We need a moxibustion robot for a firm that rents treatment equipment to clinics and wellness shops: a floor unit on wheels that holds a glowing mugwort cone over a client on a couch and moves the heat to and fro by itself. Staff wheel it between rooms, bump it into beds and wipe it down daily. The rental firm's technicians want to swap the heating head on site with hex keys. Plan on 200 a year.

The cones are 50 mm across and 50 high, with a 6 to 10 mm hole down the middle. The cloth covers fit a 130 mm outlet; cone and cloth weigh up to 0.4 kg. Facing straight down, the outlet has to work from 800 to 900 mm above the floor and reach 450 mm past the unit's own wheels on either side. It should sweep at least 75 mm, three to eight times a minute. One hand sets height and position with 20 N or less, and it stays there. If it touches the client, it gives way at no more than that. Setting the outlet's angle may take both hands. No ember may drop on anyone, and reloading takes no tools.

Smoke is the big complaint, so none in the room, and no filters to keep buying. Ready in five minutes, exhaust under 60 °C in a 25 °C room, outside surfaces under 70 °C. It runs from an earthed 220 V socket at 1500 W. Keep it under 25 kg and within 600 x 500 mm on the floor, wheels pointing any way. It should stand a 10 degree tilt in any working position, loaded. We have a general metal shop with cutting, forming, welding, machining, printing and coating, and suppliers for every usual kind of casting, forging, moulding, extrusion, rubber and electronics.

The designer's answer:

**What the brief really loads**

The payload is small, but it hangs far out on a light, narrow unit. Stretched level, the head's axis is 215 + 40 + 235 + 28 + 46 + 185 = 749 mm from the post. Arm, head and payload then put about 21 N m on the post: 1.6 kg at 0.75 m, 0.6 at 0.66, 1.2 at 0.39 and 0.5 at 0.11. A hand leaning on the head tips the unit at about 22 N toward its back or sides, but over the front, with the castors trailing outward, only at about 115 N, which adds 86 N m. I design for 110 N m.

With the castors trailing outward, a sideways pull at the head tips it at about 24.5 × 9.81 × 0.183 / 0.98 = 45 N, so twist on the column stays near 34 N m.

**One motor, and smoke burnt in the base**

| Choice | Taken | Rejected, and why |
|---|---|---|
| Positioning | Hand-placed arm, one motor for the sweep | Motors throughout: the lift alone needs 5.8 N m and a brake, and only the sweep must be automatic |
| Balance | Gas spring | Counterweight: 2.5 kg at 235 mm needs 3.9 kg on a 150 mm tail, on a unit that already tips easily |
| Smoke | Heated catalyst | Carbon filter: a consumable |
| Burner's place | Base | Head: can, lid, heater and catalyst weigh 1.1 kg, adding 2.5 N m to the lift |
| Smoke path | Hose outside the arm | Through the joints: a 20 mm bore won't pass their 20 mm pins, and tar would mean stripping the arm |

**A spine inside a thin column**

The column must open at the back for service. An open 1.2 mm aluminium shell has a torsion constant near 240 mm⁴ and, free to warp, would twist by more than a radian under 34 N m. So a 50 x 50 x 1.5 steel tube runs from floor to post inside it. That tube twists by about 0.0016 rad. Bending is about 25 MPa, or 42 MPa at the 32 mm cable hole, and moves the head 2.2 mm. The ballast that the tilt needs lets a hand push harder before the unit tips, and these loads allow for it. Pins and castings have not been checked at 110 N m yet, and must be before release.

The 6 mm steel floor weighs about 5 kg and keeps weight low. Four M6 screws hold a 148 x 200 x 15 mm ballast plate under it; a hole in the plate leaves the way to the partition's middle screw. Outriggers carry four braked castors on a 416 x 326 mm pattern.

**An arm that stays where it is left**

Root and elbow turn on hollow 20 mm pins in acetal bushes; a brass pad on a set screw gives friction. Dowels in arc grooves end their travel, so hose and cable can't wind up. The root's 250 degrees keep the lower link out of one rear quarter.

The lift is a parallelogram, so the head keeps its angle. About 2.1 kg hangs at its end: 2.1 × 9.81 × 0.235 = 4.8 N m, or 5.8 with payload. The spring gives 250 N × 20 mm = 5.0 N m, and a screw moves its lower anchor to trim this. Joint friction, estimated at 1.0 to 1.5 N m, barely covers the 0.9 N m that the payload adds; trimming the spring to 5.3 N m leaves it only 0.5. Across the travel the spring's eyes stand 226 to 253 mm apart, inside its 258 mm.

The tilt asks about 3.5 N m: 1.6 kg at 185 mm and 0.6 kg near 95. A disc spring of about 1000 N on two friction faces of 11 mm mean radius holds 4.4 N m at a friction of 0.2. A wing knob releases it.

**A sweep that cannot overrun**

A reversing motor would depend on switches for its end points. A crank needs none: a 5 mm throw on a 19.3 mm rocker gives 15 degrees each way. The outlet, 169 mm below the axis, sweeps 87 mm. A 5 rpm gearmotor makes five cycles a minute.

Its rated 0.5 N m becomes roughly 1.9 N m at mid-stroke, less at poor link angles. A slip clutch lets go at 0.8 N m, so the motor can always slip the head back after a knock. Payload alone needs 0.17 N m at full swing. Two 608 bearings carry the head, and a dowel stops it at 16 degrees.

**Keeping the ember in and the smoke moving**

The cone sits on a barbed spike behind two screens 5.5 mm apart. The guard comes off by a push and a turn. A stainless liner, felt and an air gap shield the phenolic neck.

Smoke passes a tar trap, then the heater and an 80 x 50 mm catalyst. At an estimated 1.1 L/s, heating it by 275 K takes 365 W. I fit 1400 W for warm-up: 1.1 kg of steel and ceramic at 500 J/kg K needs about 150 kJ, or two minutes before losses. Some 18 L/s of room air then cools the exhaust. The blower comes last, so leaks draw inward.

**Materials and processes at 200 a year**

| Pieces | Material | Process, and what it asks |
|---|---|---|
| Base shell, floor | DC01, S235 | Laser-cut, shell rolled, welded; large edges brushed |
| Spine, plates, outriggers | S235 | Sawn or laser-cut, welded before coating |
| Ballast | S235 | Laser-cut from 15 mm plate, coated |
| Column and its rear cover | 5052 | Laser-cut, bent or rolled |
| Links, elbow, wrist, knuckle, drive housing, cradle | A356 | Investment-cast; 0.45 mm stock on most machined faces |
| Pins, shaft | 11SMnPb30 | Turned |
| Bushes | Acetal; bronze at the friction pivots | Turned |
| Neck, cap, guard | Phenolic laminate | Turned; no thread near the ember |
| Reactor, trap, liner | 304 | Sawn tube and cut sheet, welded |
| Hood | 3003 | Spun |
| Two long arm covers | ABS | Moulded, open-and-shut tools |
| Clip, trim, root cap | ABS | Printed |

Bought: castors, gas spring, gearmotor, bearings, heater, catalyst, blower, fan, 24 V supply, inlet, sensors and hose.

**Cable, assembly and service**

The swing cable runs under the upper link, down both hollow pins and the spine to a coupler. The hose lies in an open clip, loops behind the column and enters the rear cover.

The base is filled first and the ballast screwed under it, then the spine, lid and column go on. The arm is built and threaded on the bench and set into the post. The head follows with its drive, then the hose. To swap the head: three screws, one plug, one hose clamp. A worm-drive clamp would ask for a screwdriver there, so this one closes with an M4 hex socket screw. Trap, heater, catalyst and thermal fuse lie behind a side hatch. The blower and the electrics are the awkward ones: arm, column and lid must come off.

**Check against the brief**

| Target | Verdict |
|---|---|
| Outlet 800–900 mm high | Met: 696 to 1017 mm |
| 450 mm past the wheels | Met: at least 508 mm, either side |
| Sweep 75 mm, 3–8 a minute | Met: 87 mm, 5 |
| Cone, 130 mm cloth, 0.4 kg | Met by size; holding 0.4 kg rests on estimated friction, to be tested |
| 20 N to place it; stays put | To be tested: 6 N with the link level and balanced, up to 17 N to raise it loaded at the top |
| Gives way to the client | To be tested: 4.7 N sideways at the outlet, then the arm yields as above; fully stretched it can't yield along its length, so a sprung stop that keeps the elbow bent must be worked out |
| No embers; no smoke | To be tested; no filter to buy |
| Tool-free reload | Met |
| Ready in 5 minutes | To be tested |
| Exhaust under 60 °C | To be tested: about 48 °C |
| Surfaces under 70 °C | Missed at the grille, 12 mm under a 600 °C cone: it needs a cooler guard, or the buyer must be asked to exempt it; the rest to be tested |
| 220 V, earthed, 1500 W | Not shown: about 1460 W, but a heater at the usual +5 % makes it 1530, so the triac must cap it |
| Under 25 kg | To be weighed: about 24 kg by the pieces as drawn, 3.5 kg of it ballast |
| 600 x 500 mm | Met: 538 x 448 mm with brake pedals outward |
| Head swap with hex keys | Met: 2 mm for the three screws, 3 mm for the hose clamp |
| 200 a year | Met by the processes chosen |
| 10 degree tilt, loaded | To be tested: about 10 degrees to either side at full stretch, 12 over the back |
| Bumps, daily wiping | Not shown: bump loads on castors and arm must be worked out, and the finishes tried with the clinics' cleaners |

Tilt is the main weakness. It stays open. Without ballast the loaded unit at full stretch stands only about 7.5 degrees over its back and under 6 over the burner's side, where 12 N on the head tips it. So 3.5 kg of steel lies under the floor, its centre 40 mm toward the electrics to even out the sides.

Over the burner's side, with the castors trailing inward, base and column hold 17.1 × 9.81 × 0.135 = 22.6 N m, the ballast 3.45 × 9.81 × 0.183 = 6.2 and the arm's weight on the post 3.9 × 9.81 × 0.143 = 5.5. Less the arm's 21 N m, 13.3 N m is left. That is 22 N at the head, 0.606 m outside the wheels, or 10 degrees for 24.5 kg centred 0.31 m up. A level pull outward tips it at 13.3 / 0.98 = 14 N, under the 20 N allowed for placing it. Over the back the ballast raises 9.2 N m to 15.6, which is 22 N or 12 degrees.

The margin is thin and rests on estimated masses. Before release the unit must be weighed and tested to stand 10 degrees, and a 20 N pull down, then outward, on the loaded head, at full stretch; about 1 kg is left for a thicker plate and longer outriggers. The castors must also move out 25 mm on every side, which the 600 x 500 mm allow: with that 1 kg, 13.3 + 6.0 + 1.9 = 21.2 N m, or 22 N outward. A warning label on the column, not in the model yet, must say that the unit is moved with its arm folded, and that it is folded before the arm is pulled down from its top position. The label doesn't stop the unit from falling on a client: about 22 N down on the head at full stretch still tips it. There is also no emergency stop; the switch at the mains inlet cuts everything, but it sits low at the back, so a stop within the user's reach must be added.

design.py (build123d, millimetres) builds the pieces and their assembly, and ends with product, the parts list, where each made piece names the folder of its shop programs. Its other words: bodies: what moves as one, the first standing still; joins: how the copies of a body hold; joints: a tree, each at 0 in the pose drawn; stops: copies that meet at the end of a range; loops: pins that close a linkage; cables: drawn only; order: each copy with the way it comes from, and how far; show: about six seconds of the product at work; yearly: how many are made in a year; spec: the ratings, loads, sizes and flows of such a product; drives: what moves each axis; tools: tool points with their payload. Part 1 of 4:

FILE: design.py
"""Qubo moxibustion robot: a wheeled base with a catalytic smoke burner, a column, a gas-spring arm and a swinging head."""

from functools import cache
from math import acos, asin, atan2, cos, degrees, hypot, radians, sin, sqrt, tan

from build123d import *


X, Y, Z = Vector(1, 0, 0), Vector(0, 1, 0), Vector(0, 0, 1)
SKIN, SHEET, FLOOR_T, PLATE, WELD_GAP = 1.2, 2, 6, 6, 0.15
COVER_T, DRAFT, CAST_R, STOCK = 2.2, tan(radians(1.5)), 0.6, 0.45  # stock: left on a cast face that is machined
CLEARANCE = {3: 3.4, 4: 4.5, 5: 5.5, 6: 6.6, 8: 8.4}
PITCH = {3: 0.5, 4: 0.7, 5: 0.8, 6: 1, 8: 1.25, 10: 1.5}
CLINCH = {3: (4.2, 6.3, 1.5), 4: (5.4, 7.9, 2), 6: (8.7, 11, 4)}  # shank, body, height
STANDOFF_D, STANDOFF_M4_D = 4.2, 7.1
PRESS = 0.005  # a dowel's seat is reamed under size by this share

# Base: its front faces -x
BASE_L, BASE_W, BASE_H, BASE_R, BASE_Z = 380, 290, 150, 20, 95
LID_H, LID_R, LID_STEP = 19, 4.8, 1.5
SHELL_L, SHELL_W, SHELL_H, SHELL_R = BASE_L - 2 * LID_STEP, BASE_W - 2 * LID_STEP, 144, BASE_R - LID_STEP
FLOOR_Z, LID_Z = BASE_Z + FLOOR_T, BASE_Z + BASE_H
VENT_L, VENT_W = 76, 5
SIDE_VENTS = [(93 * i, 19 + 13.5 * k) for i in (-1, 0, 1) for k in range(8)]
FRONT_VENTS = [(72 * i, z + 11 * k) for i in (-1, 1) for z in (16, 89) for k in range(3)]
LID_POSTS = [(-100, -132), (-100, 132), (100, -132), (28, 132)]  # clear of the hatch
LID_POST_D, LID_POST_L = 8, BASE_H - FLOOR_T - SKIN
HATCH_AT, HATCH_W, HATCH_H, HATCH_LAP = (105, 68), 106, 116, (13, 4)  # the service opening in the far side
HATCH_SCREWS, HATCH_STUD = [(60 * i, 41 * k) for i in (-1, 1) for k in (-1, 1)], (38, -10)
CASTER_X, CASTER_Y, WHEEL_D, WHEEL_W, TRAIL = 208, 163, 50, 19, 20
CASTER_HEADINGS = (-135, -105, 38, 45)
OUTRIGGER_L, OUTRIGGER_W, OUTRIGGER_TIP = 96, 84, 14
OUTRIGGER_BOLTS = [(-76, -27), (-76, 27)]
SLEEVE_D, SLEEVE_H, STEM_L = 15, 16, 15
BALLAST_AT, BALLAST_W, BALLAST_L, BALLAST_T, BALLAST_WAY = (0, -40), 148, 200, 15, 12  # off the middle, against the burner's weight
BALLAST_SCREWS = [(60 * i, 90 * k) for i in (-1, 1) for k in (-1, 1)]

# Column and spine
HEIGHT = 700
TOP_Z = BASE_Z - PLATE + HEIGHT
COLUMN_X, COLUMN_D, COLUMN_W, COLUMN_R, COLUMN_H = 78, 100, 176, 16, TOP_Z - LID_Z
FASCIA_RISE, FASCIA_BACK, FASCIA_LEG = 107, 32, 24
LEAN = degrees(atan2(FASCIA_BACK, FASCIA_RISE))
RETURN_W, RETURN_R, COLUMN_FOOT_T = 24, 2, 4
COVER_SCREWS = [(73 * i, 30 + 240 * k) for i in (-1, 1) for k in range(3)]
POST_X, POST_D, POST_SPIGOT, POST_BORE = 144, 44, 42, 39
SPINE_W, SPINE_T, SPINE_R, SPINE_H, SPINE_HEAD, SPINE_WAY = 50, 1.5, 3, 626, 54, 58
SPINE_EXIT_Z, SPINE_EXIT_D, SPINE_VENT, COUPLER_Z = 555, 32, 36, 440
SPINE_Z = FLOOR_Z + PLATE
COLLAR, COLUMN_BOLTS = (68, 90), [(POST_X + 24 * i, 37 * k) for i in (-1, 1) for k in (-1, 1)]
SPINE_FOOT, SPINE_BOLTS = 78, [(32 * i, 32 * k) for i in (-1, 1) for k in (-1, 1)]
WAY_X, WAY_Y, WAY_D = 146, 65, 34  # hose and cable ways through the lid
HOSE_D, HOSE_BORE = 24, 20
HOSE_EXIT, GROMMET_D = (44, 345), 30  # in the rear cover
SOUND_SLOTS = [(48 * i, 480 + 11 * k) for i in (-1, 1) for k in range(4)]  # the buzzer is heard through the rear cover
SOUND_L = 36
LENS_LOW, LENS_HIGH, LENS_TOP_W, LENS_LOW_W, LENS_T = 9, 101, 104, 86, 2
KEYS, KEY_Z, KEY_D = [15 * k for k in range(-2, 3)], 27, 11
READOUT_Z, READOUT_W, READOUT_H = 66, 30, 22
PANEL_W, PANEL_H, PANEL_Z, PANEL_GAP, BOARD_T = 84, 82, 51, 10, 1.6
PANEL_SCREWS = [(37 * i, 36 * k) for i in (-1, 1) for k in (-1, 1)]

ROOT_Z, LOWER_L, LOWER_RISE, ARM_W = 855, 215, 84, 43
UPPER_L, NOSE_W, NOSE_R, SLOT_W = 235, 31.6, 9, 22.6
PIVOT_U, PIVOT_Z, PIVOT_D = 40, 51, 8
BAR_DROP, BAR_SLANT = 40, 15
WRIST_U, WRIST_Z, TONGUE_L, DRIVE_L = 28, -9, 46, 185
ROOT_AT, ELBOW_AT, LIFT_AT, SWIVEL_AT, TILT_AT = -31, -151, 53, 17, 23
ROOT_MID, ROOT_HALF, ELBOW_HALF, LIFT_LOW, LIFT_HIGH, SWIVEL_HALF, TILT_HALF, SWING_HALF = -145, 125, 160, -30, 60, 75, 45, 15
BAR_U, BAR_Z = BAR_DROP * sin(radians(BAR_SLANT)), -BAR_DROP * cos(radians(BAR_SLANT))
SWIVEL_D, SWIVEL_BORE, SEAT_D, SOCKET_L, SWIVEL_BUSH_L, FLANGE_T, PIN_GRIP = 20, 14, 25, 31, 12, 1.5, 20
LOCK_Z, STOP_R, STOP_D, STOP_SEAT, STOP_GROOVE, PAD_L, PIN_GROOVE = 14, 17, 5, 14, 5.5, 7, 1
POST_Z = SPINE_Z + SPINE_H + PLATE
POST_H = ROOT_Z - FLANGE_T - POST_Z
BUSH_D, BUSH_L, BUSH_FLANGE, FLANGE_D, WAVE_GAP = 10, 4.5, 1, 16, 0.7
END_PLAY = 0.5  # between the friction bushes' collars and the upper link: room for the cast widths of elbow and wrist, which the wave washers take up
# lower link: x, underside, top, width, edge radius, underside of its cover
LOWER_ROWS = [(0, -9, 42, 42, 3, -11), (21, 0, 51, 41, 7, -2), (43, 17, 59, 40, 10, 12), (65, 28, 65, 39, 11, 22), (86, 36, 70, 38, 11, 29), (108, 42, 75, 38, 11, 34),
              (129, 47, 79, 39, 11, 38), (151, 50, 81, 40, 10, 41), (172, 52, 83, 41, 8, 42), (194, 53, 83.5, 42, 5, 42), (215, 53, 83.5, 42, 3, 42)]
LOWER_WALL, ROOT_TOP, ROOT_SLOPE, ROOT_MOUTH = 4, 43, 24, 30
CATCH_Z, CATCH_H, CATCH_DEPTH = 23, 4, 0.7  # the groove for the root cap's beads
LOWER_SCREWS = [(75, 9, 37), (170, 9, 56)]
UPPER_SIDE = [(0, 13), (-11, 9, 10), (-13, -9, 30), (-4, -41, 30), (110, -37, 600), (222, -30, 30), (248, -9, 14), (245, 9, 10), (UPPER_L, 13)]
UPPER_WALL, UPPER_TOP, UPPER_CROWN, UPPER_EDGE = 3.5, 13, 16, 7
LAND_Y, LAND_D, FLARE, FLARE_Z = NOSE_W / 2 + BUSH_FLANGE + WAVE_GAP, 17, 1, (-14, -26)  # inside the upper link
TRIM_SIDE, TRIM_T, TRIM_BARB = [(40, 24), (45, -14, 8), (198, 8), (198, 24)], 1.5, (62, -3)
BAR_W, BAR_T, BAR_WEB, BAR_EYE = 20, 1.5, 9, 6.5
CABLE_COVER, COVER_FIXINGS, CLIP_X, CLIP_FIXING = (93, 205), [(105, 3), (193, 3)], 68, (85, 2)
CLIP_W, CLIP_JAW, CLIP_TAB, CLIP_MOUTH = 13, 1.6, 3, 20
HOSE_DROP, RIB_PITCH, RIBS, RIBS_X = 29.2, 4, 32, 60
BUSHED_D, BUSHED_L = 6, 12  # cable holes and their bushes
CABLE_D, CABLE_Y, CABLE_Z, ELBOW_CABLE_AT, ELBOW_CABLE_Z = 3.5, -6, -12.6, -60, 32
SPRING_LEVER, SPRING_TUBE, EYE_W, EYE_R = 20, 120, 8, 7
SLOT_U, ADJUSTER_U, ADJUSTER_Z, SLIDER_W, SLIDER_H = 22, 27.5, 45, 14, 14
KEEPER_AT = (ADJUSTER_U - 3.9, ADJUSTER_Z + 6.3)
KNUCKLE_D, KNUCKLE_H, KNUCKLE_PLAY, LUG_T, KNUCKLE_STOP_R = 33, 24, 0.3, 8, 11.6
TONGUE_W, TONGUE_R, DISC_D, DISC_BORE, DISC_T, THRUST_D, THRUST_L, THRUST_PLAY = 12, 14, 27, 17, 1, 12, 8, 0.6
KEY_R, KEY_PIN = 9.5, 4  # the dowel that keeps the thrust plate from turning
DISC_SPRING_T, CLUTCH_SPRING_T = 1, 0.7  # as fitted, from 1.25 and 1.05 free: about 1000 N and 410 N

# Swing drive, along x from the tilt pivot
HOUSING_D, HOUSING_WALL, HOUSING_END, FORK_W = 78, 3, 133, 32
CARRIER_X, CARRIER_T, CARRIER_D, HUB_D, HUB_L = 123, 6, 73, 28, 19
CARRIER_SCREWS = (90, 210, 330)
DRIVE_CABLE_X, DRIVE_BUSH_OUT = 32, 2  # the swing cable's bush, and how far it stands out under the neck
SHAFT_D, SHAFT_FLANGE, SHAFT_X, SHAFT_SCREWS, SHAFT_THREAD, BEARING_W = 8, 44, 134.5, (-9, 9), 12, 7
SWING_STOP, SWING_STOP_R = SWING_HALF + 1, 17
SPACER_L, SPACER_R, SPACER_ANGLES = 30, 32, (30, 150, 270)
MOTOR_X = CARRIER_X - SPACER_L - SHEET
MOTOR_D, MOTOR_H, MOTOR_OFFSET, MOTOR_EARS, MOTOR_SHAFT = 50, 21, 18, 57, 5
CRANK_Z, THROW, CRANK_D, LINK_PIN, PIN_TAIL, ROCKER_T = 23, 5, 16, 4, 3, 5
ROCKER_L = THROW / sin(radians(SWING_HALF))
LINK_L = sqrt(CRANK_Z**2 - ROCKER_L**2 + THROW**2)  # the rocker's chord points at the crank: both strokes take the same time
CRANK_X = MOTOR_X + SHEET + 0.5
LINK_X = CRANK_X + PLATE + 0.5
ROCKER_GAP = 0.8
ROCKER_X = LINK_X + SHEET + ROCKER_GAP
MOTOR_SOCKET, MOTOR_SOCKET_AT = (14, 12, 5), (0, -11)  # on the motor's back

# Head, along z from the swing axis
OUTLET_D, BARREL_R, NECK_R, BORE_R, SPIGOT_R, SCREWED_R = 130, 46, 36, 33.5, 43.5, 35.5
MOUTH_Z, RING_H, NECK_Z, SHOULDER_Z, BAND_Z, CAP_Z, CAP_TOP, SPIKE_TOP = -169, 15, -112, -17, 4, 70, 116, 165
LINER_D, LINER_T, LINER_FLANGE, AIR_GAP, STRUT_Z, GUIDE_T = 60, 0.5, 74, 2, -92, 1
LEDGE_Z, LEDGE_T, LEDGE_R, LINER_SCREW_R, LINER_SCREWS = -48, 4, 22.5, 26, (60, 180, 300)
LUG_H, LUG_W, LUG_L, LUG_ANGLES = 12, 7, 14, (-22, 98, 218)
OUTLET_Z, PIPE_D, SPIGOT_M, CUFF_D, CUFF_L = 92, 22, 24, 28, 30
CRADLE_T, CRADLE_BACK = 2.8, DRIVE_L - SHAFT_X
CRADLE_SIDE = [(-60, 63), (33, 63, 14), (24, 36, 14), (-12, 26, 12), (-12, -50, 10), (14, -60, 8), (12, -86, 10), (-60, -86)]
CRADLE_SCREWS = [(a * i, z) for a, z in ((85, 48), (125, 11)) for i in (-1, 1)]
HOOD_T, HOOD_R, HOOD_SCREW_R, HOOD_SCREWS = 1, 57.5, 33.5, (0, 120, 240)
RING_BORE, RING_MOUTH, RING_LIP, GRILLE_T, GRILLE_EYE, SPOKE_W = 120, 104, 3, 1, 38, 2.5
FINE_T, SCREEN_GAP, SPACER_FREE, SPACER_W, COARSE_T = 0.4, 5.5, 8, 4, 0.5
GRILLE_Z = MOUTH_Z + RING_LIP
RIM_Z = GRILLE_Z + GRILLE_T + FINE_T + SCREEN_GAP + COARSE_T
TAB_ANGLES, TAB_W, TAB_R = (90, 210, 330), 8, 61.8
# the guard's bayonet slots; the angles run from the seat
SLOT_R, SLOT_H, SLOT_ROUND, SEAT_RISE, SEAT_HALF, RAMP_END, BAYONET_TURN, NOTCH_W = 62.3, 3, 6, 0.5, 2, 19, 35, 16
CONE_D, CONE_H, CONE_HOLE, CONE_TOP, SHANK_D, SHANK_L = 50, 50, 8, -103, 6, 26

# Smoke burner and electrics in the base
REACTOR_X, REACTOR_Y, REACTOR_Z = -64, 62, 173
CAN_D, CAN_T, CAN_L, END_D, FOOT_L, BOLT_R = 88.9, 1.5, 133, 118, 26, 52
REACTOR_BOLTS = [30 + 60 * k for k in range(6)]
GASKET_FREE, GASKET_T, REACTOR_LID_T, CATALYST_D, CATALYST_L, BLANKET_T = 1.5, 1.2, 4, 80, 50, 20
HEAT_PLUG_T, HEAT_SLEEVE_T, COIL_R, COIL_Z, COIL_PITCH = 20, 8, 28, -32, 8
INLET_AT, HEATER_LEGS, PROBE_AT, CUTOUT_AT, FUSE_AT = (16, 0), [(-28, 0), (-14, -24)], (2, -17), (-4, 14), (-24, 28)
PIPE_L, PIPE_T, STAND_H, FOOT_HOLE, FOOT_SPREAD = 24, 1, 8, 17, 42
TRAP_X, TRAP_Y, TRAP_D, TRAP_T, TRAP_H, TRAP_EARS, DIP_L = 146, REACTOR_Y + INLET_AT[0], 63.5, 1.5, 82, 42, 85
DIP_RISE = 26
TRAP_LEAD, TRAP_LEAD_ANGLE = 2, 18  # the lead-in for the lid's O-ring, to ISO 3601-2
TRAP_Z = FLOOR_Z + STAND_H + SHEET
BRACKET_X, FAN, FAN_HOLES, BLOWER_T, BLOWER_EYE, PAD_FREE, PAD_T = -134, 120, 105, 32, 76, 3, 2
BLOWER_EARS = [(FAN_HOLES / 2 * i, FAN_HOLES / 2 * k) for i, k in ((1, 1), (-1, 1), (1, -1))]
BRACKET_FEET = [(16, -36), (16, 36)]
DUCT_AT, DUCT_BORE, DUCT_WALL, DUCT_FREE, DUCT_BAR = (BRACKET_X - PAD_T - BLOWER_T / 2, REACTOR_Y - 29), (26, 52), 4.5, 16, 4
DRUM_D, DRUM_H, DRUM_FLANGE, DRUM_SCREW_R, DRUM_SCREWS, AIR_D, AIR_Z, AIR_HOLES = 88, 48, 110, 50.5, (90, 210, 330), 20, 33, 6
BAFFLE_D, BAFFLE_T, BAFFLE_SCREW_R, THERMISTOR_AT = 56, 1, 23, (-34, 0)
PARTITION_Y, PARTITION_L, PARTITION_H, PARTITION_T, PARTITION_FEET = -42, 368, 136, 1.5, (-120, 0, 90)
FAN_AT, SUPPLY_AT, SUPPLY_SCREWS, POWER_AT = (-118, 70), (-2, 60), (-27.5, 27.5), (117, 89)
POWER_W, POWER_H, POWER_GAP = 124, 90, 8
POWER_SCREWS = [(57 * i, 40 * k) for i in (-1, 1) for k in (-1, 1)]
POWER_PLUGS = {"24 V": (-53, 14), "mains": (39, -35), "heater": (21, -35), "blower": (-46, -38), "thermistor": (-35, -38), "thermocouple": (-25.5, -38), "tip switch": (-16, -38), "fan": (-42, 38), "swing": (18, 22), "panel": (42, 22)}
PANEL_PLUG = (30, 0)
PARTITION_WAY, PARTITION_WAY_D = (84, 24), 26
SOCKET_Y, SOCKET_Z, SOCKET_W, SOCKET_H, SOCKET_SCREWS = -90, 32, 47, 27.5, (-20, 20)
EARTH_AT, BOND_AT, LID_EARTH_AT, REACTOR_EARTH_AT = (118, -104), (82, 132), (100, 76), (-48, -50)
TIP_AT, TIP_SCREWS = (60, -112), (-15, 15)


# ---------------------------------------------------------------- sketches and holes


def polar(r, angle):
    return r * cos(radians(angle)), r * sin(radians(angle))


def facing(at, way):
    """A place whose z points along way."""
    return Location(Plane(origin=at, z_dir=way))


def outline(points, plane=Plane.XY):
    """A face through corners (u, v), or (u, v, radius) where they are rounded."""
    corners, ends = [Vector(*p[:2]) for p in points], []
    for k, p in enumerate(corners):
        if radius := points[k][2] if len(points[k]) > 2 else 0:
            a, b = (corners[k - 1] - p).normalized(), (corners[(k + 1) % len(corners)] - p).normalized()
            half = acos(a.dot(b)) / 2
            ends.append((p + a * (radius / tan(half)), p + (a + b).normalized() * (radius / sin(half) - radius), p + b * (radius / tan(half))))
        else:
            ends.append((p,))
    edges = []
    for end, following in zip(ends, ends[1:] + ends[:1]):
        edges += [Edge.make_three_point_arc(*end)] if len(end) > 1 else []
        edges += [Edge.make_line(end[-1], following[0])] if (end[-1] - following[0]).length > 1e-6 else []
    face = Face(Wire(edges))
    return plane * (face if face.normal_at().Z > 0 else -face)


def strip(points, t, plane=Plane.XY):
    """The section of bent sheet: one face runs through points (u, v, inside radius), the metal lies to its left."""
    corners, near, far = [Vector(*p[:2]) for p in points], [], []
    ways = [(b - a).normalized() for a, b in zip(corners, corners[1:])]
    for p, corner, a, b in zip(points, corners, ways[:1] + ways, ways + ways[-1:]):
        other = corner + Z.cross(a + b) * (t / (1 + a.dot(b)))
        inside, left = p[2] if len(p) > 2 else 0, a.cross(b).Z > 0
        near.append((corner.X, corner.Y, inside and inside + t * left))
        far.append((other.X, other.Y, inside and inside + t * (not left)))
    return outline(near + far[::-1], plane)


def spin(points):
    """Revolves a half section (r, z) about z."""
    revolve(outline(points, Plane.XZ), Axis.Z)


def across(points, width, mode=Mode.ADD):
    """Extrudes a side view (x, z) evenly to both sides."""
    extrude(outline(points, Plane.XZ), width / 2, both=True, mode=mode)


def rod(at, way, d, length, mode=Mode.ADD):
    add(Solid.make_cylinder(d / 2, length, Plane(origin=at, z_dir=way)), mode=mode)


def block(low, high, mode=Mode.ADD):
    add(Solid.make_box(*(Vector(high) - Vector(low)), Plane(origin=low)), mode=mode)


def circles(places, d):
    """Round holes in the open sketch."""
    with Locations(*places):
        Circle(d / 2, mode=Mode.SUBTRACT)


def hole(at, way, d, depth, **more):
    return dict(at=tuple(Vector(at)), along=tuple(Vector(way).normalized()), d=d, depth=depth, **more)


def tapped(at, way, m, thread, depth=None, **more):
    pitch = more.get("pitch") or PITCH[m]
    return hole(at, way, round(m - pitch, 1), depth or thread + 3 * pitch + 0.3 * m, tap=m, tap_depth=thread, **more)


def reamed(at, way, d, depth, **more):
    return hole(at, way, round(d - (0.5 if d > 13 else 0.2), 1), depth, ream=d, **more)


def dowel_seat(at, way, d, depth):
    return reamed(at, way, round(d * (1 - PRESS), 2), depth)


def drill(holes):
    """Drilled, reamed, tapped and countersunk holes; the depth is to the full diameter's end."""
    for h in holes:
        r = h.get("ream", h["d"]) / 2
        mouth = h.get("tap", 2 * r) / 2
        sink = max(h.get("countersink", 0) / 2 - mouth, 0)
        half = [(0, -1), (mouth + sink, -1), *([(mouth + sink, 0), (mouth, sink)] if sink else [])]
        half += [(mouth, h["tap_depth"]), (r, h["tap_depth"])] if "tap" in h else []
        half += [(r, h["depth"]), *[(h["d"] / 2, h["depth"])] * ("ream" in h), (0, h["depth"] + 0.3 * h["d"])]
        add(facing(h["at"], h["along"]) * Solid.revolve(outline(half, Plane.XZ), 360, Axis.Z), mode=Mode.SUBTRACT)


def round_inside(builder, radius=CAST_R, where=lambda middle: True):
    """Rounds the sharp inside corners of a casting or moulding."""
    solid, sides = builder.part.solid(), {}
    for face in solid.faces():
        for edge in face.edges():
            sides.setdefault(edge, []).append(face.normal_at(edge @ 0.5))
    sharp = [(edge, (n[0] - n[1]).normalized()) for edge, n in sides.items() if len(n) == 2 and n[0].dot(n[1]) < 0.94 and where(edge @ 0.5)]
    fillet([edge for edge, across_it in sharp if solid.is_inside(edge @ 0.5 + across_it * 0.1)], radius)


def stop_sweep(r, half):
    """How far the middle of a stop groove, 1 wider than its dowel, runs to each side."""
    return half - degrees(2 * asin(0.25 / r))


def stop_groove(r, middle, half, z, depth):
    """An arc groove that rises from z; the stop dowel meets its ends at half to each side of middle."""
    reach = stop_sweep(r, half)
    with BuildPart() as groove:
        with BuildSketch(Plane.XY.offset(z - 1)):
            with BuildLine(mode=Mode.PRIVATE) as arc:
                CenterArc((0, 0), r, middle - reach, 2 * reach)
            SlotArc(arc.edge(), STOP_D + 1)
        extrude(amount=depth + 1)
    return groove.part


# ---------------------------------------------------------------- base

CASTERS = [Pos(CASTER_X * i, CASTER_Y * k) * Rot(0, 0, degrees(atan2(k, i))) for i, k in ((-1, -1), (-1, 1), (1, -1), (1, 1))]
CASTER_BOLTS = [tuple((place * Pos(*p)).position)[:2] for place in CASTERS for p in OUTRIGGER_BOLTS]
REACTOR_FEET = [(x, REACTOR_Y + FOOT_SPREAD * i) for x in (REACTOR_X - FOOT_HOLE, REACTOR_X + CAN_L + FOOT_HOLE - SHEET) for i in (-1, 1)]
TRAP_FEET = [polar(TRAP_EARS, a) for a in (135, 315)]
STANDS = REACTOR_FEET + [(TRAP_X + x, TRAP_Y + y) for x, y in TRAP_FEET]
BRACKET_BOLTS = [(BRACKET_X + x, REACTOR_Y + y) for x, y in BRACKET_FEET]
PARTITION_BOLTS = [(x, PARTITION_Y + 12) for x in PARTITION_FEET]
TIP_HOLES = [tapped((TIP_AT[0] + x, TIP_AT[1], FLOOR_T), -Z, 3, FLOOR_T + 1) for x in TIP_SCREWS]
FLOOR_BORES = {4: [EARTH_AT, BOND_AT], CLEARANCE[3]: PARTITION_BOLTS, CLEARANCE[4]: STANDS + BRACKET_BOLTS + LID_POSTS}
BALLAST_TAPS = [tapped((BALLAST_AT[0] + x, BALLAST_AT[1] + y, FLOOR_T), -Z, 6, FLOOR_T + 1) for x, y in BALLAST_SCREWS]
FLOOR_HOLES = TIP_HOLES + BALLAST_TAPS + [hole((*p, FLOOR_T), -Z, d, FLOOR_T + 1) for d, places in FLOOR_BORES.items() for p in places]
HATCH_VENTS = [(x - HATCH_AT[0], z - HATCH_AT[1]) for x, z in SIDE_VENTS if x > 0]
SHELL_SECTION = [(SHELL_L / 2, 0.1), *[(SHELL_L / 2 * i, SHELL_W / 2 * k, SHELL_R - SKIN) for i, k in ((1, 1), (-1, 1), (-1, -1), (1, -1))], (SHELL_L / 2, -0.1)]


def make_base_shell():
    """One band, rolled at the corners and butt-welded at the back."""
    with BuildPart() as part:
        extrude(strip(SHELL_SECTION, SKIN), SHELL_H)
        with BuildSketch(Plane.XZ):
            with Locations(*SIDE_VENTS):
                SlotOverall(VENT_L, VENT_W)
        extrude(amount=BASE_W, both=True, mode=Mode.SUBTRACT)
        with BuildSketch(Plane.YZ):
            with Locations(*FRONT_VENTS):
                SlotOverall(VENT_L, VENT_W)
        extrude(amount=-BASE_L, mode=Mode.SUBTRACT)
        with BuildSketch(Plane.XZ):
            with Locations(HATCH_AT):
                RectangleRounded(HATCH_W, HATCH_H, 5)
                with Locations(*HATCH_SCREWS):
                    Circle(CLINCH[3][0] / 2)
        extrude(amount=-BASE_W, mode=Mode.SUBTRACT)
        with BuildSketch(Plane.YZ):  # cut-out for an IEC 60320 C14 inlet with fuse and switch
            with Locations((SOCKET_Y, SOCKET_Z)):
                RectangleRounded(SOCKET_W + 0.4, SOCKET_H + 0.4, 1)
            with Locations(*[(SOCKET_Y, SOCKET_Z + z) for z in SOCKET_SCREWS]):
                Circle(CLINCH[3][0] / 2)
        extrude(amount=BASE_L, mode=Mode.SUBTRACT)
    return part.part


def make_hatch():
    """Covers the way to the trap, the cut-out's button, the thermal fuse and the heater."""
    with BuildPart() as part:
        with BuildSketch():
            RectangleRounded(HATCH_W + 2 * HATCH_LAP[0], HATCH_H + 2 * HATCH_LAP[1], 4)
            with Locations(*HATCH_VENTS):
                SlotOverall(VENT_L, VENT_W, mode=Mode.SUBTRACT)
            circles(HATCH_SCREWS, CLEARANCE[3])
            circles([HATCH_STUD], 4)
        extrude(amount=SKIN)
    return part.part


def make_floor_plate():
    """Carries the spine, the outriggers and all that is in the base. The blower blows out by its two slots, which no finger enters.."""
    slot = (DUCT_BORE[0] - DUCT_BAR) / 2
    with BuildPart() as part:
        with BuildSketch():
            RectangleRounded(SHELL_L - 2 * SKIN, SHELL_W - 2 * SKIN, SHELL_R - SKIN)
            circles(CASTER_BOLTS, CLINCH[6][0])
            circles([(POST_X + x, y) for x, y in SPINE_BOLTS], CLEARANCE[6])
            with Locations(DUCT_AT), GridLocations(slot + DUCT_BAR, 0, 2, 1):
                RectangleRounded(slot, DUCT_BORE[1], 2, mode=Mode.SUBTRACT)
        extrude(amount=FLOOR_T)
        drill(FLOOR_HOLES)
    return part.part


def make_ballast():
    """Screwed under the floor; its wide hole leaves the way to the partition's middle screw."""
    x, y = PARTITION_BOLTS[1]
    with BuildPart() as part:
        with BuildSketch():
            RectangleRounded(BALLAST_W, BALLAST_L, 6)
            circles(BALLAST_SCREWS, CLEARANCE[6])
            circles([(x - BALLAST_AT[0], y - BALLAST_AT[1])], BALLAST_WAY)
        extrude(amount=BALLAST_T)
    return part.part


def make_outrigger():
    half = OUTRIGGER_W / 2
    flare = atan2(half, OUTRIGGER_L) - asin(OUTRIGGER_TIP / hypot(half, OUTRIGGER_L))
    with BuildPart() as part:
        with BuildSketch():
            add(outline([(OUTRIGGER_TIP / sin(flare), 0, OUTRIGGER_TIP), (-OUTRIGGER_L, half, 6), (-OUTRIGGER_L, -half, 6)]))
            circles(OUTRIGGER_BOLTS, CLEARANCE[6])
        extrude(amount=PLATE)
    return part.part


SLEEVE_HOLES = [tapped((0, 0, 0), Z, 10, SLEEVE_H + 3)]


def make_caster_sleeve():
    """Welded under the outrigger's tip; it takes the caster's M10 stem."""
    with BuildPart() as part:
        rod((0, 0, 0), Z, SLEEVE_D, SLEEVE_H)
        drill(SLEEVE_HOLES)
    return part.part


def column_ways():
    """Ways for spine, hose and cable, in the open sketch."""
    with Locations((POST_X, 0)):
        RectangleRounded(SPINE_WAY, SPINE_WAY, 4, mode=Mode.SUBTRACT)
    circles([(WAY_X, WAY_Y), (WAY_X, -WAY_Y)], WAY_D)


def lid_form(inset, depth):
    """The lid's outside, or the room in it; its top is at z = 0."""
    with BuildPart() as form:
        with BuildSketch(Plane.XY.offset(-inset)):
            RectangleRounded(BASE_L - 2 * inset, BASE_W - 2 * inset, BASE_R - inset)
        extrude(amount=inset - depth)
        fillet(form.edges().group_by(Axis.Z)[-1], LID_R - inset)
    return form.part


def make_base_lid():
    with BuildPart() as part:
        add(lid_form(0, LID_H))
        add(lid_form(SKIN, LID_H + 1), mode=Mode.SUBTRACT)
        with BuildSketch():
            Rectangle(2 * BASE_L, 2 * BASE_W)
            column_ways()
            circles(COLUMN_BOLTS, CLEARANCE[6])
            circles([LID_EARTH_AT], 4)
        extrude(amount=-BASE_H, mode=Mode.INTERSECT)
    return part.part


LID_POST_HOLES = [tapped((0, 0, 0), Z, 4, 12)]


def make_lid_post():
    """Stud-welded under the lid and screwed to the floor."""
    with BuildPart() as part:
        rod((0, 0, 0), Z, LID_POST_D, LID_POST_L)
        drill(LID_POST_HOLES)
    return part.part


# ---------------------------------------------------------------- column

FASCIA = Pos(0, 0, COLUMN_H - FASCIA_RISE) * Rot(0, LEAN, 0)
COLUMN_BACK, COLUMN_SIDE = COLUMN_D - SKIN, COLUMN_W / 2
COLUMN_FRONT = [(0, COLUMN_SIDE * i, COLUMN_R - SKIN) for i in (1, -1)]
COLUMN_SECTION = [(COLUMN_BACK, COLUMN_SIDE - RETURN_W), (COLUMN_BACK, COLUMN_SIDE, RETURN_R), *COLUMN_FRONT, (COLUMN_BACK, -COLUMN_SIDE, RETURN_R), (COLUMN_BACK, RETURN_W - COLUMN_SIDE)]
FASCIA_SECTION = [(FASCIA_LEG, COLUMN_SIDE), *COLUMN_FRONT, (FASCIA_LEG, -COLUMN_SIDE)]


def make_column_shell():
    """x = 0 is the front. The fascia is welded into the notch at the top, and the seams are ground flush."""
    crease, mitre = COLUMN_H - FASCIA_RISE, tan(radians(LEAN / 2))
    low, high = (FASCIA * Pos(FASCIA_LEG, 0, FASCIA_LEG * mitre)).position, (FASCIA * Pos(FASCIA_LEG, 0, 2 * FASCIA_RISE)).position
    with BuildPart() as part:
        extrude(strip(COLUMN_SECTION, SKIN), COLUMN_H - SHEET)
        across([(-10, crease + 10 * mitre), (low.X, low.Z), (high.X, high.Z), (-10, high.Z)], 2 * COLUMN_W, Mode.SUBTRACT)
        with BuildSketch(Plane.YZ.offset(COLUMN_BACK)):
            with Locations(*COVER_SCREWS):
                Circle(CLINCH[4][0] / 2)
        extrude(amount=-SKIN, mode=Mode.SUBTRACT)
    return part.part


FASCIA_HOLES = [hole((0, y, PANEL_Z + z), X, STANDOFF_D, SKIN + 1) for y, z in PANEL_SCREWS]


def make_fascia():
    """z runs up the slope from the crease."""
    mitre, slope = tan(radians(LEAN / 2)), tan(radians(LEAN))
    length = (FASCIA_RISE - SHEET) / cos(radians(LEAN))
    with BuildPart() as part:
        extrude(strip(FASCIA_SECTION, SKIN), 2 * length)
        across([(-1, WELD_GAP - mitre), (30, WELD_GAP + 30 * mitre), (30, length + (30 - SKIN / 2) * slope), (-1, length - (1 + SKIN / 2) * slope)], 2 * COLUMN_W, Mode.INTERSECT)
        with BuildSketch(Plane.YZ):  # windows behind the lens
            with Locations((0, READOUT_Z)):
                RectangleRounded(READOUT_W, READOUT_H, 2)
            with Locations(*[(k, KEY_Z) for k in KEYS]):
                Circle(KEY_D / 2 + 0.5)
        extrude(amount=SKIN, mode=Mode.SUBTRACT)
        drill(FASCIA_HOLES)
    return part.part


def make_column_cap():
    """Its origin is on the post's axis; its hole steadies the post."""
    front, back, y = COLUMN_X + FASCIA_BACK - POST_X - 0.6, COLUMN_X + COLUMN_BACK - POST_X, COLUMN_W / 2
    with BuildPart() as part:
        with BuildSketch():
            add(outline([(front, y, COLUMN_R), (front, -y, COLUMN_R), (back, -y, RETURN_R + SKIN), (back, y, RETURN_R + SKIN)]))
            circles([(0, 0)], POST_D + 0.6)
        extrude(amount=SHEET)
    return part.part


def make_column_foot():
    """Welded into the column's lower end."""
    front, back, y = COLUMN_X + SKIN, COLUMN_X + COLUMN_BACK - SKIN, COLUMN_W / 2 - SKIN
    with BuildPart() as part:
        with BuildSketch():
            add(outline([(front, y, COLUMN_R - SKIN), (front, -y, COLUMN_R - SKIN), (back, -y, RETURN_R), (back, y, RETURN_R)]))
            column_ways()
            circles(COLUMN_BOLTS, CLEARANCE[6])
        extrude(amount=COLUMN_FOOT_T)
    return part.part


def make_rear_cover():
    with BuildPart() as part:
        with BuildSketch():
            with Locations((0, COLUMN_H / 2)):
                RectangleRounded(COLUMN_W - 8, COLUMN_H - 2, 3)
            circles(COVER_SCREWS, CLEARANCE[4])
            circles([HOSE_EXIT], GROMMET_D)
            with Locations(*SOUND_SLOTS):
                SlotOverall(SOUND_L, VENT_W, mode=Mode.SUBTRACT)
        extrude(amount=SKIN)
    return part.part


def lens_marks():
    """Engraved frames by which the eye finds the readout and a finger the keys."""
    with BuildSketch() as marks:
        with Locations((0, READOUT_Z)):
            RectangleRounded(READOUT_W, READOUT_H, 2)
        with Locations(*[(k, KEY_Z) for k in KEYS]):
            RectangleRounded(KEY_D, 7, 2)
    return marks.sketch


def make_panel_lens():
    top, low = LENS_TOP_W / 2, LENS_LOW_W / 2
    with BuildPart() as part:
        extrude(outline([(top, LENS_HIGH, 2), (-top, LENS_HIGH, 2), (-top, LENS_LOW + 40, 150), (-low, LENS_LOW, 3), (low, LENS_LOW, 3), (top, LENS_LOW + 40, 150)]), LENS_T)
        with BuildSketch(Plane.XY.offset(LENS_T)):
            add(offset(lens_marks(), 0.15, mode=Mode.PRIVATE))
            add(offset(lens_marks(), -0.15, mode=Mode.PRIVATE), mode=Mode.SUBTRACT)
        extrude(amount=-0.3, mode=Mode.SUBTRACT)
    return part.part


def bare_board(width, height, screws):
    with BuildPart() as part:
        with BuildSketch():
            RectangleRounded(width, height, 3)
            circles(screws, 3.2)
        extrude(amount=BOARD_T)
    return part.part


def make_panel_board():
    """Controller, readout, touch keys and buzzer."""
    return bare_board(PANEL_W, PANEL_H, PANEL_SCREWS)


SPINE_HOLES = [hole((0, -SPINE_W / 2, SPINE_EXIT_Z), Y, SPINE_EXIT_D, SPINE_T + 1)]


def make_spine():
    """The square tube that takes the arm's moment and twist down to the floor."""
    with BuildPart() as part:
        with BuildSketch():
            RectangleRounded(SPINE_W, SPINE_W, SPINE_R)
            RectangleRounded(SPINE_W - 2 * SPINE_T, SPINE_W - 2 * SPINE_T, SPINE_R - SPINE_T, mode=Mode.SUBTRACT)
        extrude(amount=SPINE_H)
        drill(SPINE_HOLES)
    return part.part


SPINE_FOOT_HOLES = [tapped((x, y, PLATE), -Z, 6, PLATE + 2) for x, y in SPINE_BOLTS]


def make_spine_foot():
    """Its hole drains the spine when it is washed for coating."""
    with BuildPart() as part:
        with BuildSketch():
            RectangleRounded(SPINE_FOOT, SPINE_FOOT, 6)
            circles([(0, 0)], SPINE_VENT)
        extrude(amount=PLATE)
        drill(SPINE_FOOT_HOLES)
    return part.part


COLLAR_HOLES = [tapped((x - POST_X, y, PLATE), -Z, 6, PLATE + 2) for x, y in COLUMN_BOLTS]


def make_spine_collar():
    """Lid and column are screwed down on it, so that lid and floor take the arm's moment between them."""
    with BuildPart() as part:
        with BuildSketch():
            RectangleRounded(*COLLAR, 6)
            RectangleRounded(SPINE_W + 2 * WELD_GAP, SPINE_W + 2 * WELD_GAP, SPINE_R, mode=Mode.SUBTRACT)
        extrude(amount=PLATE)
        drill(COLLAR_HOLES)
    return part.part


def make_spine_head():
    with BuildPart() as part:
        with BuildSketch():
            RectangleRounded(SPINE_HEAD, SPINE_HEAD, 3)
            circles([(0, 0)], POST_SPIGOT + 0.2)
        extrude(amount=PLATE)
    return part.part


POST_PAD_WAY, POST_STOP_AT = Vector(*polar(1, -85)), 0
POST_PAD_Z, POST_NECK = POST_H - SOCKET_L / 2, 22  # the lower bush stops on the neck
POST_HALF = [(POST_BORE / 2, -PLATE), (POST_SPIGOT / 2 - 0.5, -PLATE), (POST_SPIGOT / 2, 0.5 - PLATE), (POST_SPIGOT / 2, 0), (POST_D / 2, 0), (POST_D / 2, POST_H - 7), (POST_D / 2 - 1, POST_H - 6),
             (POST_D / 2 - 1, POST_H - 0.4), (POST_D / 2 - 1.4, POST_H), (SEAT_D / 2 + 0.5, POST_H), (SEAT_D / 2, POST_H - 0.5), (SEAT_D / 2, POST_H - SOCKET_L),
             (POST_NECK / 2, POST_H - SOCKET_L), (POST_NECK / 2, POST_H - SOCKET_L - 2), (POST_BORE / 2, POST_H - SOCKET_L - 2)]
POST_HOLES = [tapped(POST_PAD_WAY * (POST_D / 2) + Z * POST_PAD_Z, -POST_PAD_WAY, 6, 8, 13), dowel_seat((*polar(STOP_R, POST_STOP_AT), POST_H), -Z, STOP_D, STOP_SEAT + 0.5)]


def make_post():
    """Welded into the spine's head, which lies under z = 0."""
    with BuildPart() as part:
        spin(POST_HALF)
        drill(POST_HOLES)
    return part.part


# ---------------------------------------------------------------- arm


def bush_half(bore, seat, length, flange, t):
    """A flanged bush with a lead-in at each end; the flange lies on z = 0. Its bore closes by the interference of its seat."""
    r, lead = seat / 2, t / 4
    return [(bore / 2, -length), (r - lead, -length), (r, 2 * lead - length), (r, 0), (flange / 2, 0), (flange / 2, t), (bore / 2 + lead, t), (bore / 2, t - lead)]


SWIVEL_BUSH_HALF = bush_half(SWIVEL_D + 0.1, SEAT_D + 0.08, SWIVEL_BUSH_L, 28, FLANGE_T)
POST_BUSH_HALF = [*SWIVEL_BUSH_HALF[:4], (SWIVEL_D / 2 + 0.55, 0), (SWIVEL_D / 2 + 0.05, -0.5)]
PIVOT_BUSH_HALF = bush_half(PIVOT_D + 0.12, BUSH_D + 0.06, BUSH_L, FLANGE_D, BUSH_FLANGE)
COLLAR_TOP = BUSH_FLANGE + WAVE_GAP - END_PLAY / 2
FRICTION_BUSH_HALF = [*bush_half(PIVOT_D + 0.06, BUSH_D + 0.04, BUSH_L, FLANGE_D, BUSH_FLANGE)[:6], (BUSH_D / 2, BUSH_FLANGE), (BUSH_D / 2, COLLAR_TOP), (PIVOT_D / 2 + 0.33, COLLAR_TOP), (PIVOT_D / 2 + 0.03, COLLAR_TOP - 0.3)]


def make_swivel_bush():
    with BuildPart() as part:
        spin(SWIVEL_BUSH_HALF)
    return part.part


def make_post_bush():
    """The root's lower bush, pressed in from above."""
    with BuildPart() as part:
        spin(POST_BUSH_HALF)
    return part.part


PIN_R, PIN_END, LOCK_W, PAD_W = SWIVEL_D / 2 - 0.02, -SOCKET_L - FLANGE_T, 6.2, 5.4
PIN_FLOOR = PIN_R - PIN_GROOVE
PIN_GROOVES = [p for z, w in ((-FLANGE_T - SOCKET_L / 2, PAD_W), (LOCK_Z, LOCK_W)) for p in ((PIN_R, z - w / 2), (PIN_FLOOR, z - w / 2), (PIN_FLOOR, z + w / 2), (PIN_R, z + w / 2))]
SWIVEL_PIN_HALF = [(SWIVEL_BORE / 2 + 0.5, PIN_END), (PIN_R - 1, PIN_END), (PIN_R, PIN_END + 2), *PIN_GROOVES, (PIN_R, PIN_GRIP - 0.6), (PIN_R - 0.6, PIN_GRIP),
                   (SWIVEL_BORE / 2 + 0.5, PIN_GRIP), (SWIVEL_BORE / 2, PIN_GRIP - 0.5), (SWIVEL_BORE / 2, PIN_END + 0.5)]


def make_swivel_pin():
    """Hollow for the cable. The lock screw fixes it by the upper groove in the member whose underside is z = 0, and both go into the socket
    from above."""
    with BuildPart() as part:
        spin(SWIVEL_PIN_HALF)
    return part.part


PAD_HALF = [(0, 0), (2.15, 0), (2.45, 0.3), (2.45, PAD_L - 0.3), (2.15, PAD_L), (0, PAD_L)]


def make_friction_pad():
    with BuildPart() as part:
        spin(PAD_HALF)
    return part.part


def beam(rows, draft=0):
    """A loft through sections (x, z0, z1, width, radius of the upper edges, radius of the lower ones); draft narrows it downward."""
    section = lambda z0, z1, w, top, low: [(w / 2 - draft * (z1 - z0), z0, low), (w / 2, z1, top), (-w / 2, z1, top), (draft * (z1 - z0) - w / 2, z0, low)]
    return Solid.make_loft([outline(section(*sizes), Plane.YZ.offset(x)).outer_wire() for x, *sizes in rows])


def post_cone(at, d, length):
    """A moulded boss or pin that hangs from at and widens downward."""
    return Solid.make_cone(d / 2, d / 2 + DRAFT * length, length, Plane(at, z_dir=-Z))


def screw_pin(at):
    """The mould's pin for an M3 screw under a boss whose top is at."""
    return post_cone(Vector(at) + Z * 0.5, CLEARANCE[3], 3.5) + post_cone(Vector(at) - Z * COVER_T, 6.4, 25)


@cache
def under_lower_link():
    """All that lies under the lower link's rim."""
    rim, level = [(x, z) for x, z, *_ in LOWER_ROWS[1:-1]], LOWER_RISE - SOCKET_L
    with BuildPart() as under:
        with BuildSketch(Plane.XZ):
            with BuildLine():
                Spline(*rim, tangents=((1, 0.9), (1, 0)))
                Polyline(rim[-1], (LOWER_L + 90, level), (LOWER_L + 90, -70), (-90, -70), (-90, 0), rim[0])
            make_face()
        extrude(amount=90, both=True)
    return under.part


ROOT_FACE = Plane(origin=(0, 0, ROOT_TOP), x_dir=Rot(0, -ROOT_SLOPE, 0).x_axis.direction, z_dir=Rot(0, -ROOT_SLOPE, 0).z_axis.direction)
ROOT_STOP = POST_STOP_AT - ROOT_MID


@cache
def lower_link_body():
    with BuildPart() as body:
        rod((0, 0, -5), Z, ARM_W, 70)
        split(bisect_by=ROOT_FACE, keep=Keep.BOTTOM)
        add(beam([(x, z0 - 12, z1, w, r, 0) for x, z0, z1, w, r, _ in LOWER_ROWS]))
        rod((LOWER_L, 0, 30), Z, ARM_W, LOWER_RISE - 30)
    return body.part


@cache
def lower_link_rooms():
    """The channel, the stop groove and the cored bores, which open downward; and the mouth, which opens upward."""
    with BuildPart() as channel:
        add(beam([(x, z0 - 16, z1 - LOWER_WALL - 0.3, w - 2 * LOWER_WALL, max(r - LOWER_WALL, 2), 0) for x, z0, z1, w, r, _ in LOWER_ROWS]))
        block((23, -ARM_W, -30), (LOWER_L - 20, ARM_W, 100), Mode.INTERSECT)
        for x, y, z in LOWER_SCREWS:
            extrude(outline([(x - 4.5, y - 4.5, 4.4), (x + 4.5, y - 4.5, 4.4), (x + 4.5, ARM_W), (x - 4.5, ARM_W)], Plane.XY.offset(z)), 50, mode=Mode.SUBTRACT)
    with BuildPart() as mouth:
        rod((0, 0, PIN_GRIP + 1), Z, ROOT_MOUTH, 50)
    bores = [Solid.make_cylinder(SWIVEL_D / 2 - 2, PIN_GRIP + 2, Plane.XY.offset(-1)), Solid.make_cylinder(SEAT_D / 2 - 2, SOCKET_L + 1, Plane((LOWER_L, 0, LOWER_RISE - SOCKET_L - 1)))]
    return [channel.part, stop_groove(STOP_R, ROOT_STOP, ROOT_HALF, 0, STOP_GROOVE), *bores], [mouth.part]


@cache
def lower_link_casting():
    below, above = lower_link_rooms()
    with BuildPart() as casting:
        add(lower_link_body())
        for room in (*below, *above, under_lower_link()):
            add(room, mode=Mode.SUBTRACT)
        round_inside(casting, where=lambda p: any(room.is_inside(p, 0.01) for room in (*below, *above)))
    return casting.part


ELBOW_PAD_WAY, ELBOW_STOP_AT = Y, 0
ROOT_CABLE_AT, ROOT_CABLE_WAY = Vector(8, 0, 37), Vector(4, 0, -1).normalized()
LOWER_LINK_HOLES = [
    reamed((0, 0, 0), Z, SWIVEL_D, PIN_GRIP + 3, countersink=SWIVEL_D + 1),
    reamed((LOWER_L, 0, LOWER_RISE), -Z, SEAT_D, SOCKET_L + 2, countersink=SEAT_D + 1),
    dowel_seat((LOWER_L + STOP_R, 0, LOWER_RISE), -Z, STOP_D, STOP_SEAT + 0.5),
    tapped((-ARM_W / 2, 0, LOCK_Z), X, 6, 14, 18),
    tapped(Vector(LOWER_L, 0, LOWER_RISE - SOCKET_L / 2) + ELBOW_PAD_WAY * (ARM_W / 2), -ELBOW_PAD_WAY, 6, 8, 13),
    hole(ROOT_CABLE_AT, ROOT_CABLE_WAY, BUSHED_D, 20),  # cable way from the channel to the hollow pin
    *[tapped(p, Z, 3, 8) for p in LOWER_SCREWS],
]


def make_lower_link():
    with BuildPart() as part:
        add(lower_link_casting())
        drill(LOWER_LINK_HOLES)
        rod((0, 0, CATCH_Z), Z, ROOT_MOUTH + 2 * CATCH_DEPTH, CATCH_H, Mode.SUBTRACT)
    return part.part


@cache
def lower_cover_form(inset):
    """The cover's outside, or the room in it; both rise past the link's rim."""
    rows, low, r = LOWER_ROWS[1:], LOWER_ROWS[-1][-1] + inset, LOWER_ROWS[-1][3] / 2 - inset
    with BuildPart() as form:
        add(beam([(x, under + inset, z0 + 16, w - 2 * inset, 0, 8 - inset) for x, z0, _, w, _, under in rows], DRAFT))
        top = rows[-1][1] + 16
        revolve(outline([(LOWER_L, low), (LOWER_L + r - DRAFT * (top - low), low, 8 - inset), (LOWER_L + r, top), (LOWER_L, top)], Plane.XZ).rotate(Axis((LOWER_L, 0, 0), Z), -90), Axis((LOWER_L, 0, 0), Z), 180)
    return form.part

def make_lower_cover():
    """Closes the lower link's channel and hides the end of the elbow's pin."""
    with BuildPart() as part:
        add(lower_cover_form(0))
        add(under_lower_link(), mode=Mode.INTERSECT)
        add(lower_cover_form(COVER_T), mode=Mode.SUBTRACT)
        block((0, -ARM_W, -20), (24, ARM_W, 50), Mode.SUBTRACT)
        for at in LOWER_SCREWS:
            add(post_cone(at, 9.6, 20) & lower_cover_form(COVER_T / 2))
            add(screw_pin(at), mode=Mode.SUBTRACT)
    return part.part


def make_root_cap():
    """An oval lid on z = 0, with three slanted spring fingers whose beads snap into the groove in the root's mouth."""
    r, bead, top = ROOT_MOUTH / 2, ROOT_MOUTH / 2 + 0.5, CATCH_Z + CATCH_H
    with BuildPart() as part:
        spin([(r - 1.7, CATCH_Z), (r - 0.3, CATCH_Z), (bead, CATCH_Z + 2.5), (bead, top - 0.3), (r - 0.1, top + 0.05), (r - 0.1, 70), (r - 1.7, 70)])
        with BuildSketch():
            for angle in (60, 180, 300):
                Rectangle(ROOT_MOUTH, 10, rotation=angle, align=(Align.MIN, Align.CENTER))
        extrude(amount=70, mode=Mode.INTERSECT)
        split(bisect_by=ROOT_FACE.offset(0.5), keep=Keep.BOTTOM)
        add([ROOT_FACE.to_local_coords(finger) for finger in part.solids()], mode=Mode.REPLACE)
        with BuildSketch():
            Ellipse(20.5, 18)
        extrude(amount=1.6)
        chamfer(part.edges().group_by(Axis.Z)[-1], 0.7)
    return part.part


def nose(upper):
    """Both eyes of one end of the parallelogram, joined."""
    with BuildSketch() as eyes:
        with Locations((upper[0] + BAR_U / 2, upper[1] + BAR_Z / 2)):
            SlotCenterToCenter(BAR_DROP, 2 * NOSE_R, rotation=BAR_SLANT - 90)
    return Plane.XZ * eyes.sketch


FORK_U = 34.5
ELBOW_SLOT = [(SLOT_U, 9), (FORK_U, 9), (FORK_U, -40), (100, -40), (100, 100), (FORK_U, 100), (FORK_U, ADJUSTER_Z - 4), (SLOT_U, ADJUSTER_Z - 4)]
ELBOW_CORE, ADJUSTER_POCKET = (SWIVEL_D - 4, 36), 9.2


@cache
def elbow_casting():
    """The shoulder behind the upper eye stops the link at its highest."""
    u, z = polar(UPPER_TOP, LIFT_HIGH + 90)
    side = [(-25, 0), (44, 0), (PIVOT_U + BAR_U + 4, PIVOT_Z + BAR_Z - 7), (PIVOT_U, PIVOT_Z), (PIVOT_U + u, PIVOT_Z + z), (2, 53, 50), (-25, 33)]
    with BuildPart() as casting:
        rod((0, 0, 0), Z, ARM_W, 70)
        block((0, -NOSE_W / 2, 0), (70, NOSE_W / 2, 70))
        across(side, 2 * ARM_W, Mode.INTERSECT)
        extrude(nose((PIVOT_U, PIVOT_Z)), NOSE_W / 2, both=True)
        across(ELBOW_SLOT, SLOT_W, Mode.SUBTRACT)
        rod((0, 0, 0), Z, *ELBOW_CORE, Mode.SUBTRACT)
        rod((ADJUSTER_U, 0, ADJUSTER_Z), Z, ADJUSTER_POCKET, 30, Mode.SUBTRACT)
        add(stop_groove(STOP_R, ELBOW_STOP_AT, ELBOW_HALF, 0, STOP_GROOVE), mode=Mode.SUBTRACT)
        round_inside(casting, where=lambda p: abs(p.Y) <= SLOT_W / 2 + 0.01 and p.Z < PIVOT_Z + 2)
    return casting.part


def eyes(upper):
    return [reamed((upper[0] + u, NOSE_W / 2, upper[1] + z), -Y, BUSH_D, NOSE_W + 2) for u, z in ((0, 0), (BAR_U, BAR_Z))]


ELBOW_MOUTH, ELBOW_WAY = Vector(*polar(ARM_W / 2, ELBOW_CABLE_AT), ELBOW_CABLE_Z), Vector(*polar(-1, ELBOW_CABLE_AT))
ELBOW_HOLES = [
    *eyes((PIVOT_U, PIVOT_Z)),
    reamed((0, 0, 0), Z, SWIVEL_D, PIN_GRIP + 3, countersink=SWIVEL_D + 1),
    tapped((0, -ARM_W / 2, LOCK_Z), Y, 6, 14, 18),
    hole(ELBOW_MOUTH, ELBOW_WAY, BUSHED_D, 16),  # cable way to the hollow pin
    hole((ADJUSTER_U, 0, ADJUSTER_Z), -Z, 5.2, ADJUSTER_Z + 1),
    dowel_seat((KEEPER_AT[0], NOSE_W / 2, KEEPER_AT[1]), -Y, 2.5, 26),
    hole((KEEPER_AT[0], -NOSE_W / 2, KEEPER_AT[1]), Y, 2, 7),  # for the punch that drives the keeper out when the gas spring is changed
]


def make_elbow_block():
    with BuildPart() as part:
        add(elbow_casting())
        drill(ELBOW_HOLES)
    return part.part


SLIDER_BACK, SLIDER_GAP = SLOT_U - PIVOT_U, EYE_W + 0.4
SLIDER_HOLES = [dowel_seat((0, SLIDER_W / 2, 0), -Y, PIVOT_D, SLIDER_W + 2), tapped((ADJUSTER_U - PIVOT_U, 0, SLIDER_H / 2), -Z, 5, SLIDER_H + 2)]


def make_spring_slider():
    """The gas spring's lower anchor."""
    with BuildPart() as part:
        block((SLIDER_BACK, -SLIDER_W / 2, -SLIDER_H / 2), (EYE_R, SLIDER_W / 2, SLIDER_H / 2))
        block((-EYE_R - 1, -SLIDER_GAP / 2, -SLIDER_H), (2 * EYE_R, SLIDER_GAP / 2, SLIDER_H), Mode.SUBTRACT)
        drill(SLIDER_HOLES)
    return part.part


def crowned(inset, crown, edge, start=-30, end=UPPER_L + 30):
    """The upper link's arched beam, inset from its sides."""
    with BuildPart() as arch:
        with BuildSketch(Plane.XZ):
            with BuildLine():
                rise = lambda x: crown - (UPPER_CROWN - UPPER_TOP) * (2 * x / UPPER_L - 1) ** 2
                ThreePointArc(*[(x, rise(x)) for x in (start, UPPER_L / 2, end)])
                Polyline((end, rise(end)), (end, -90), (start, -90), (start, rise(start)))
            make_face()
        extrude(amount=ARM_W / 2 - inset, both=True)
        fillet(arch.edges().filter_by(GeomType.CIRCLE), edge)
    return arch.part


@cache
def upper_link_room():
    """The channel flares toward its mouth, so that it leads the wave washers in at their free height; ramps take them on to the lands at the eyes."""
    half, (start, end) = ARM_W / 2 - UPPER_WALL, FLARE_Z
    side, rise = [(half, start), (half + FLARE, end), (half + FLARE, -90)], half - LAND_Y + STOCK
    with BuildPart() as room:
        add(crowned(UPPER_WALL, UPPER_CROWN - UPPER_WALL, CAST_R))
        extrude(outline(side + [(-y, z) for y, z in side[::-1]], Plane.YZ.offset(-30)), UPPER_L + 60)
        for x in (-30, UPPER_L):
            block((x, -half, 0), (x + 30, half, 30))
        for way in (Y, -Y):
            with BuildSketch(Plane(way * half, x_dir=Z, z_dir=-way)):
                with Locations(*[(20, x * way.Y) for x in (0, -UPPER_L)]):
                    SlotCenterToCenter(40, LAND_D + 4 * rise)
            extrude(amount=rise, taper=degrees(atan2(2, 1)), mode=Mode.SUBTRACT)
    return room.part


@cache
def upper_link_casting():
    """A channel whose roof ends square over both pins: its ends are the lift's stops."""
    with BuildPart() as saddle:
        across(TRIM_SIDE, 2 * ARM_W)
        add(crowned(TRIM_T, UPPER_CROWN - TRIM_T, UPPER_EDGE - TRIM_T), mode=Mode.SUBTRACT)
    with BuildPart() as casting:
        add(crowned(0, UPPER_CROWN, UPPER_EDGE))
        across([(UPPER_L, 30), (0, 30), *UPPER_SIDE], 2 * ARM_W, Mode.INTERSECT)
        add(upper_link_room(), mode=Mode.SUBTRACT)
        add(saddle.part, mode=Mode.SUBTRACT)
    return casting.part


UPPER_LINK_HOLES = [*[reamed((x, ARM_W / 2, 0), -Y, PIVOT_D, ARM_W + 2) for x in (0, UPPER_L)], hole((TRIM_BARB[0], ARM_W / 2 - TRIM_T, TRIM_BARB[1]), -Y, 5, ARM_W)]


def make_upper_link():
    """The lands are milled to width."""
    with BuildPart() as part:
        add(upper_link_casting())
        for x in (0, UPPER_L):
            block((x - LAND_D, -LAND_Y, -LAND_D), (x + LAND_D, LAND_Y, LAND_D / 2), Mode.SUBTRACT)
        drill(UPPER_LINK_HOLES)
    return part.part


def make_top_trim():
    """A saddle in the upper link's recess; the barbs in its cheeks snap into the link's holes."""
    inner = ARM_W / 2 - TRIM_T + 0.1
    with BuildPart() as part:
        add(crowned(0, UPPER_CROWN, UPPER_EDGE))
        add(crowned(TRIM_T - 0.1, UPPER_CROWN - TRIM_T + 0.05, UPPER_EDGE - TRIM_T), mode=Mode.SUBTRACT)
        extrude(Face(outline(TRIM_SIDE, Plane.XZ).outer_wire().offset_2d(-0.25)), ARM_W, both=True, mode=Mode.INTERSECT)
        x, z = TRIM_BARB
        for side in (-1, 1):
            barb = [(inner + 0.2, z - 1.9), (inner, z - 1.9), (inner - 0.7, z + 0.9), (inner - 0.7, z + 1.9), (inner + 0.2, z + 1.9)]
            extrude(outline([(side * y, height) for y, height in barb], Plane.YZ.offset(x)), 1.4, both=True)
    return part.part


def make_pivot_bush():
    with BuildPart() as part:
        spin(PIVOT_BUSH_HALF)
    return part.part


def make_friction_bush():
    """The wave washer hangs on its collar and rubs on its flange."""
    with BuildPart() as part:
        spin(FRICTION_BUSH_HALF)
    return part.part


PIVOT_PIN_L = ARM_W + 0.3  # its screws seat on its ends, clear of the link
PIVOT_PIN_HOLES = [tapped(Z * (side * PIVOT_PIN_L / 2), -Z * side, 5, 12) for side in (-1, 1)]
PIVOT_PIN_HALF = [(0, -PIVOT_PIN_L / 2), (3.58, -PIVOT_PIN_L / 2), (3.98, 0.4 - PIVOT_PIN_L / 2), (3.98, PIVOT_PIN_L / 2 - 0.4), (3.58, PIVOT_PIN_L / 2), (0, PIVOT_PIN_L / 2)]


def make_pivot_pin():
    with BuildPart() as part:
        spin(PIVOT_PIN_HALF)
        drill(PIVOT_PIN_HOLES)
    return part.part
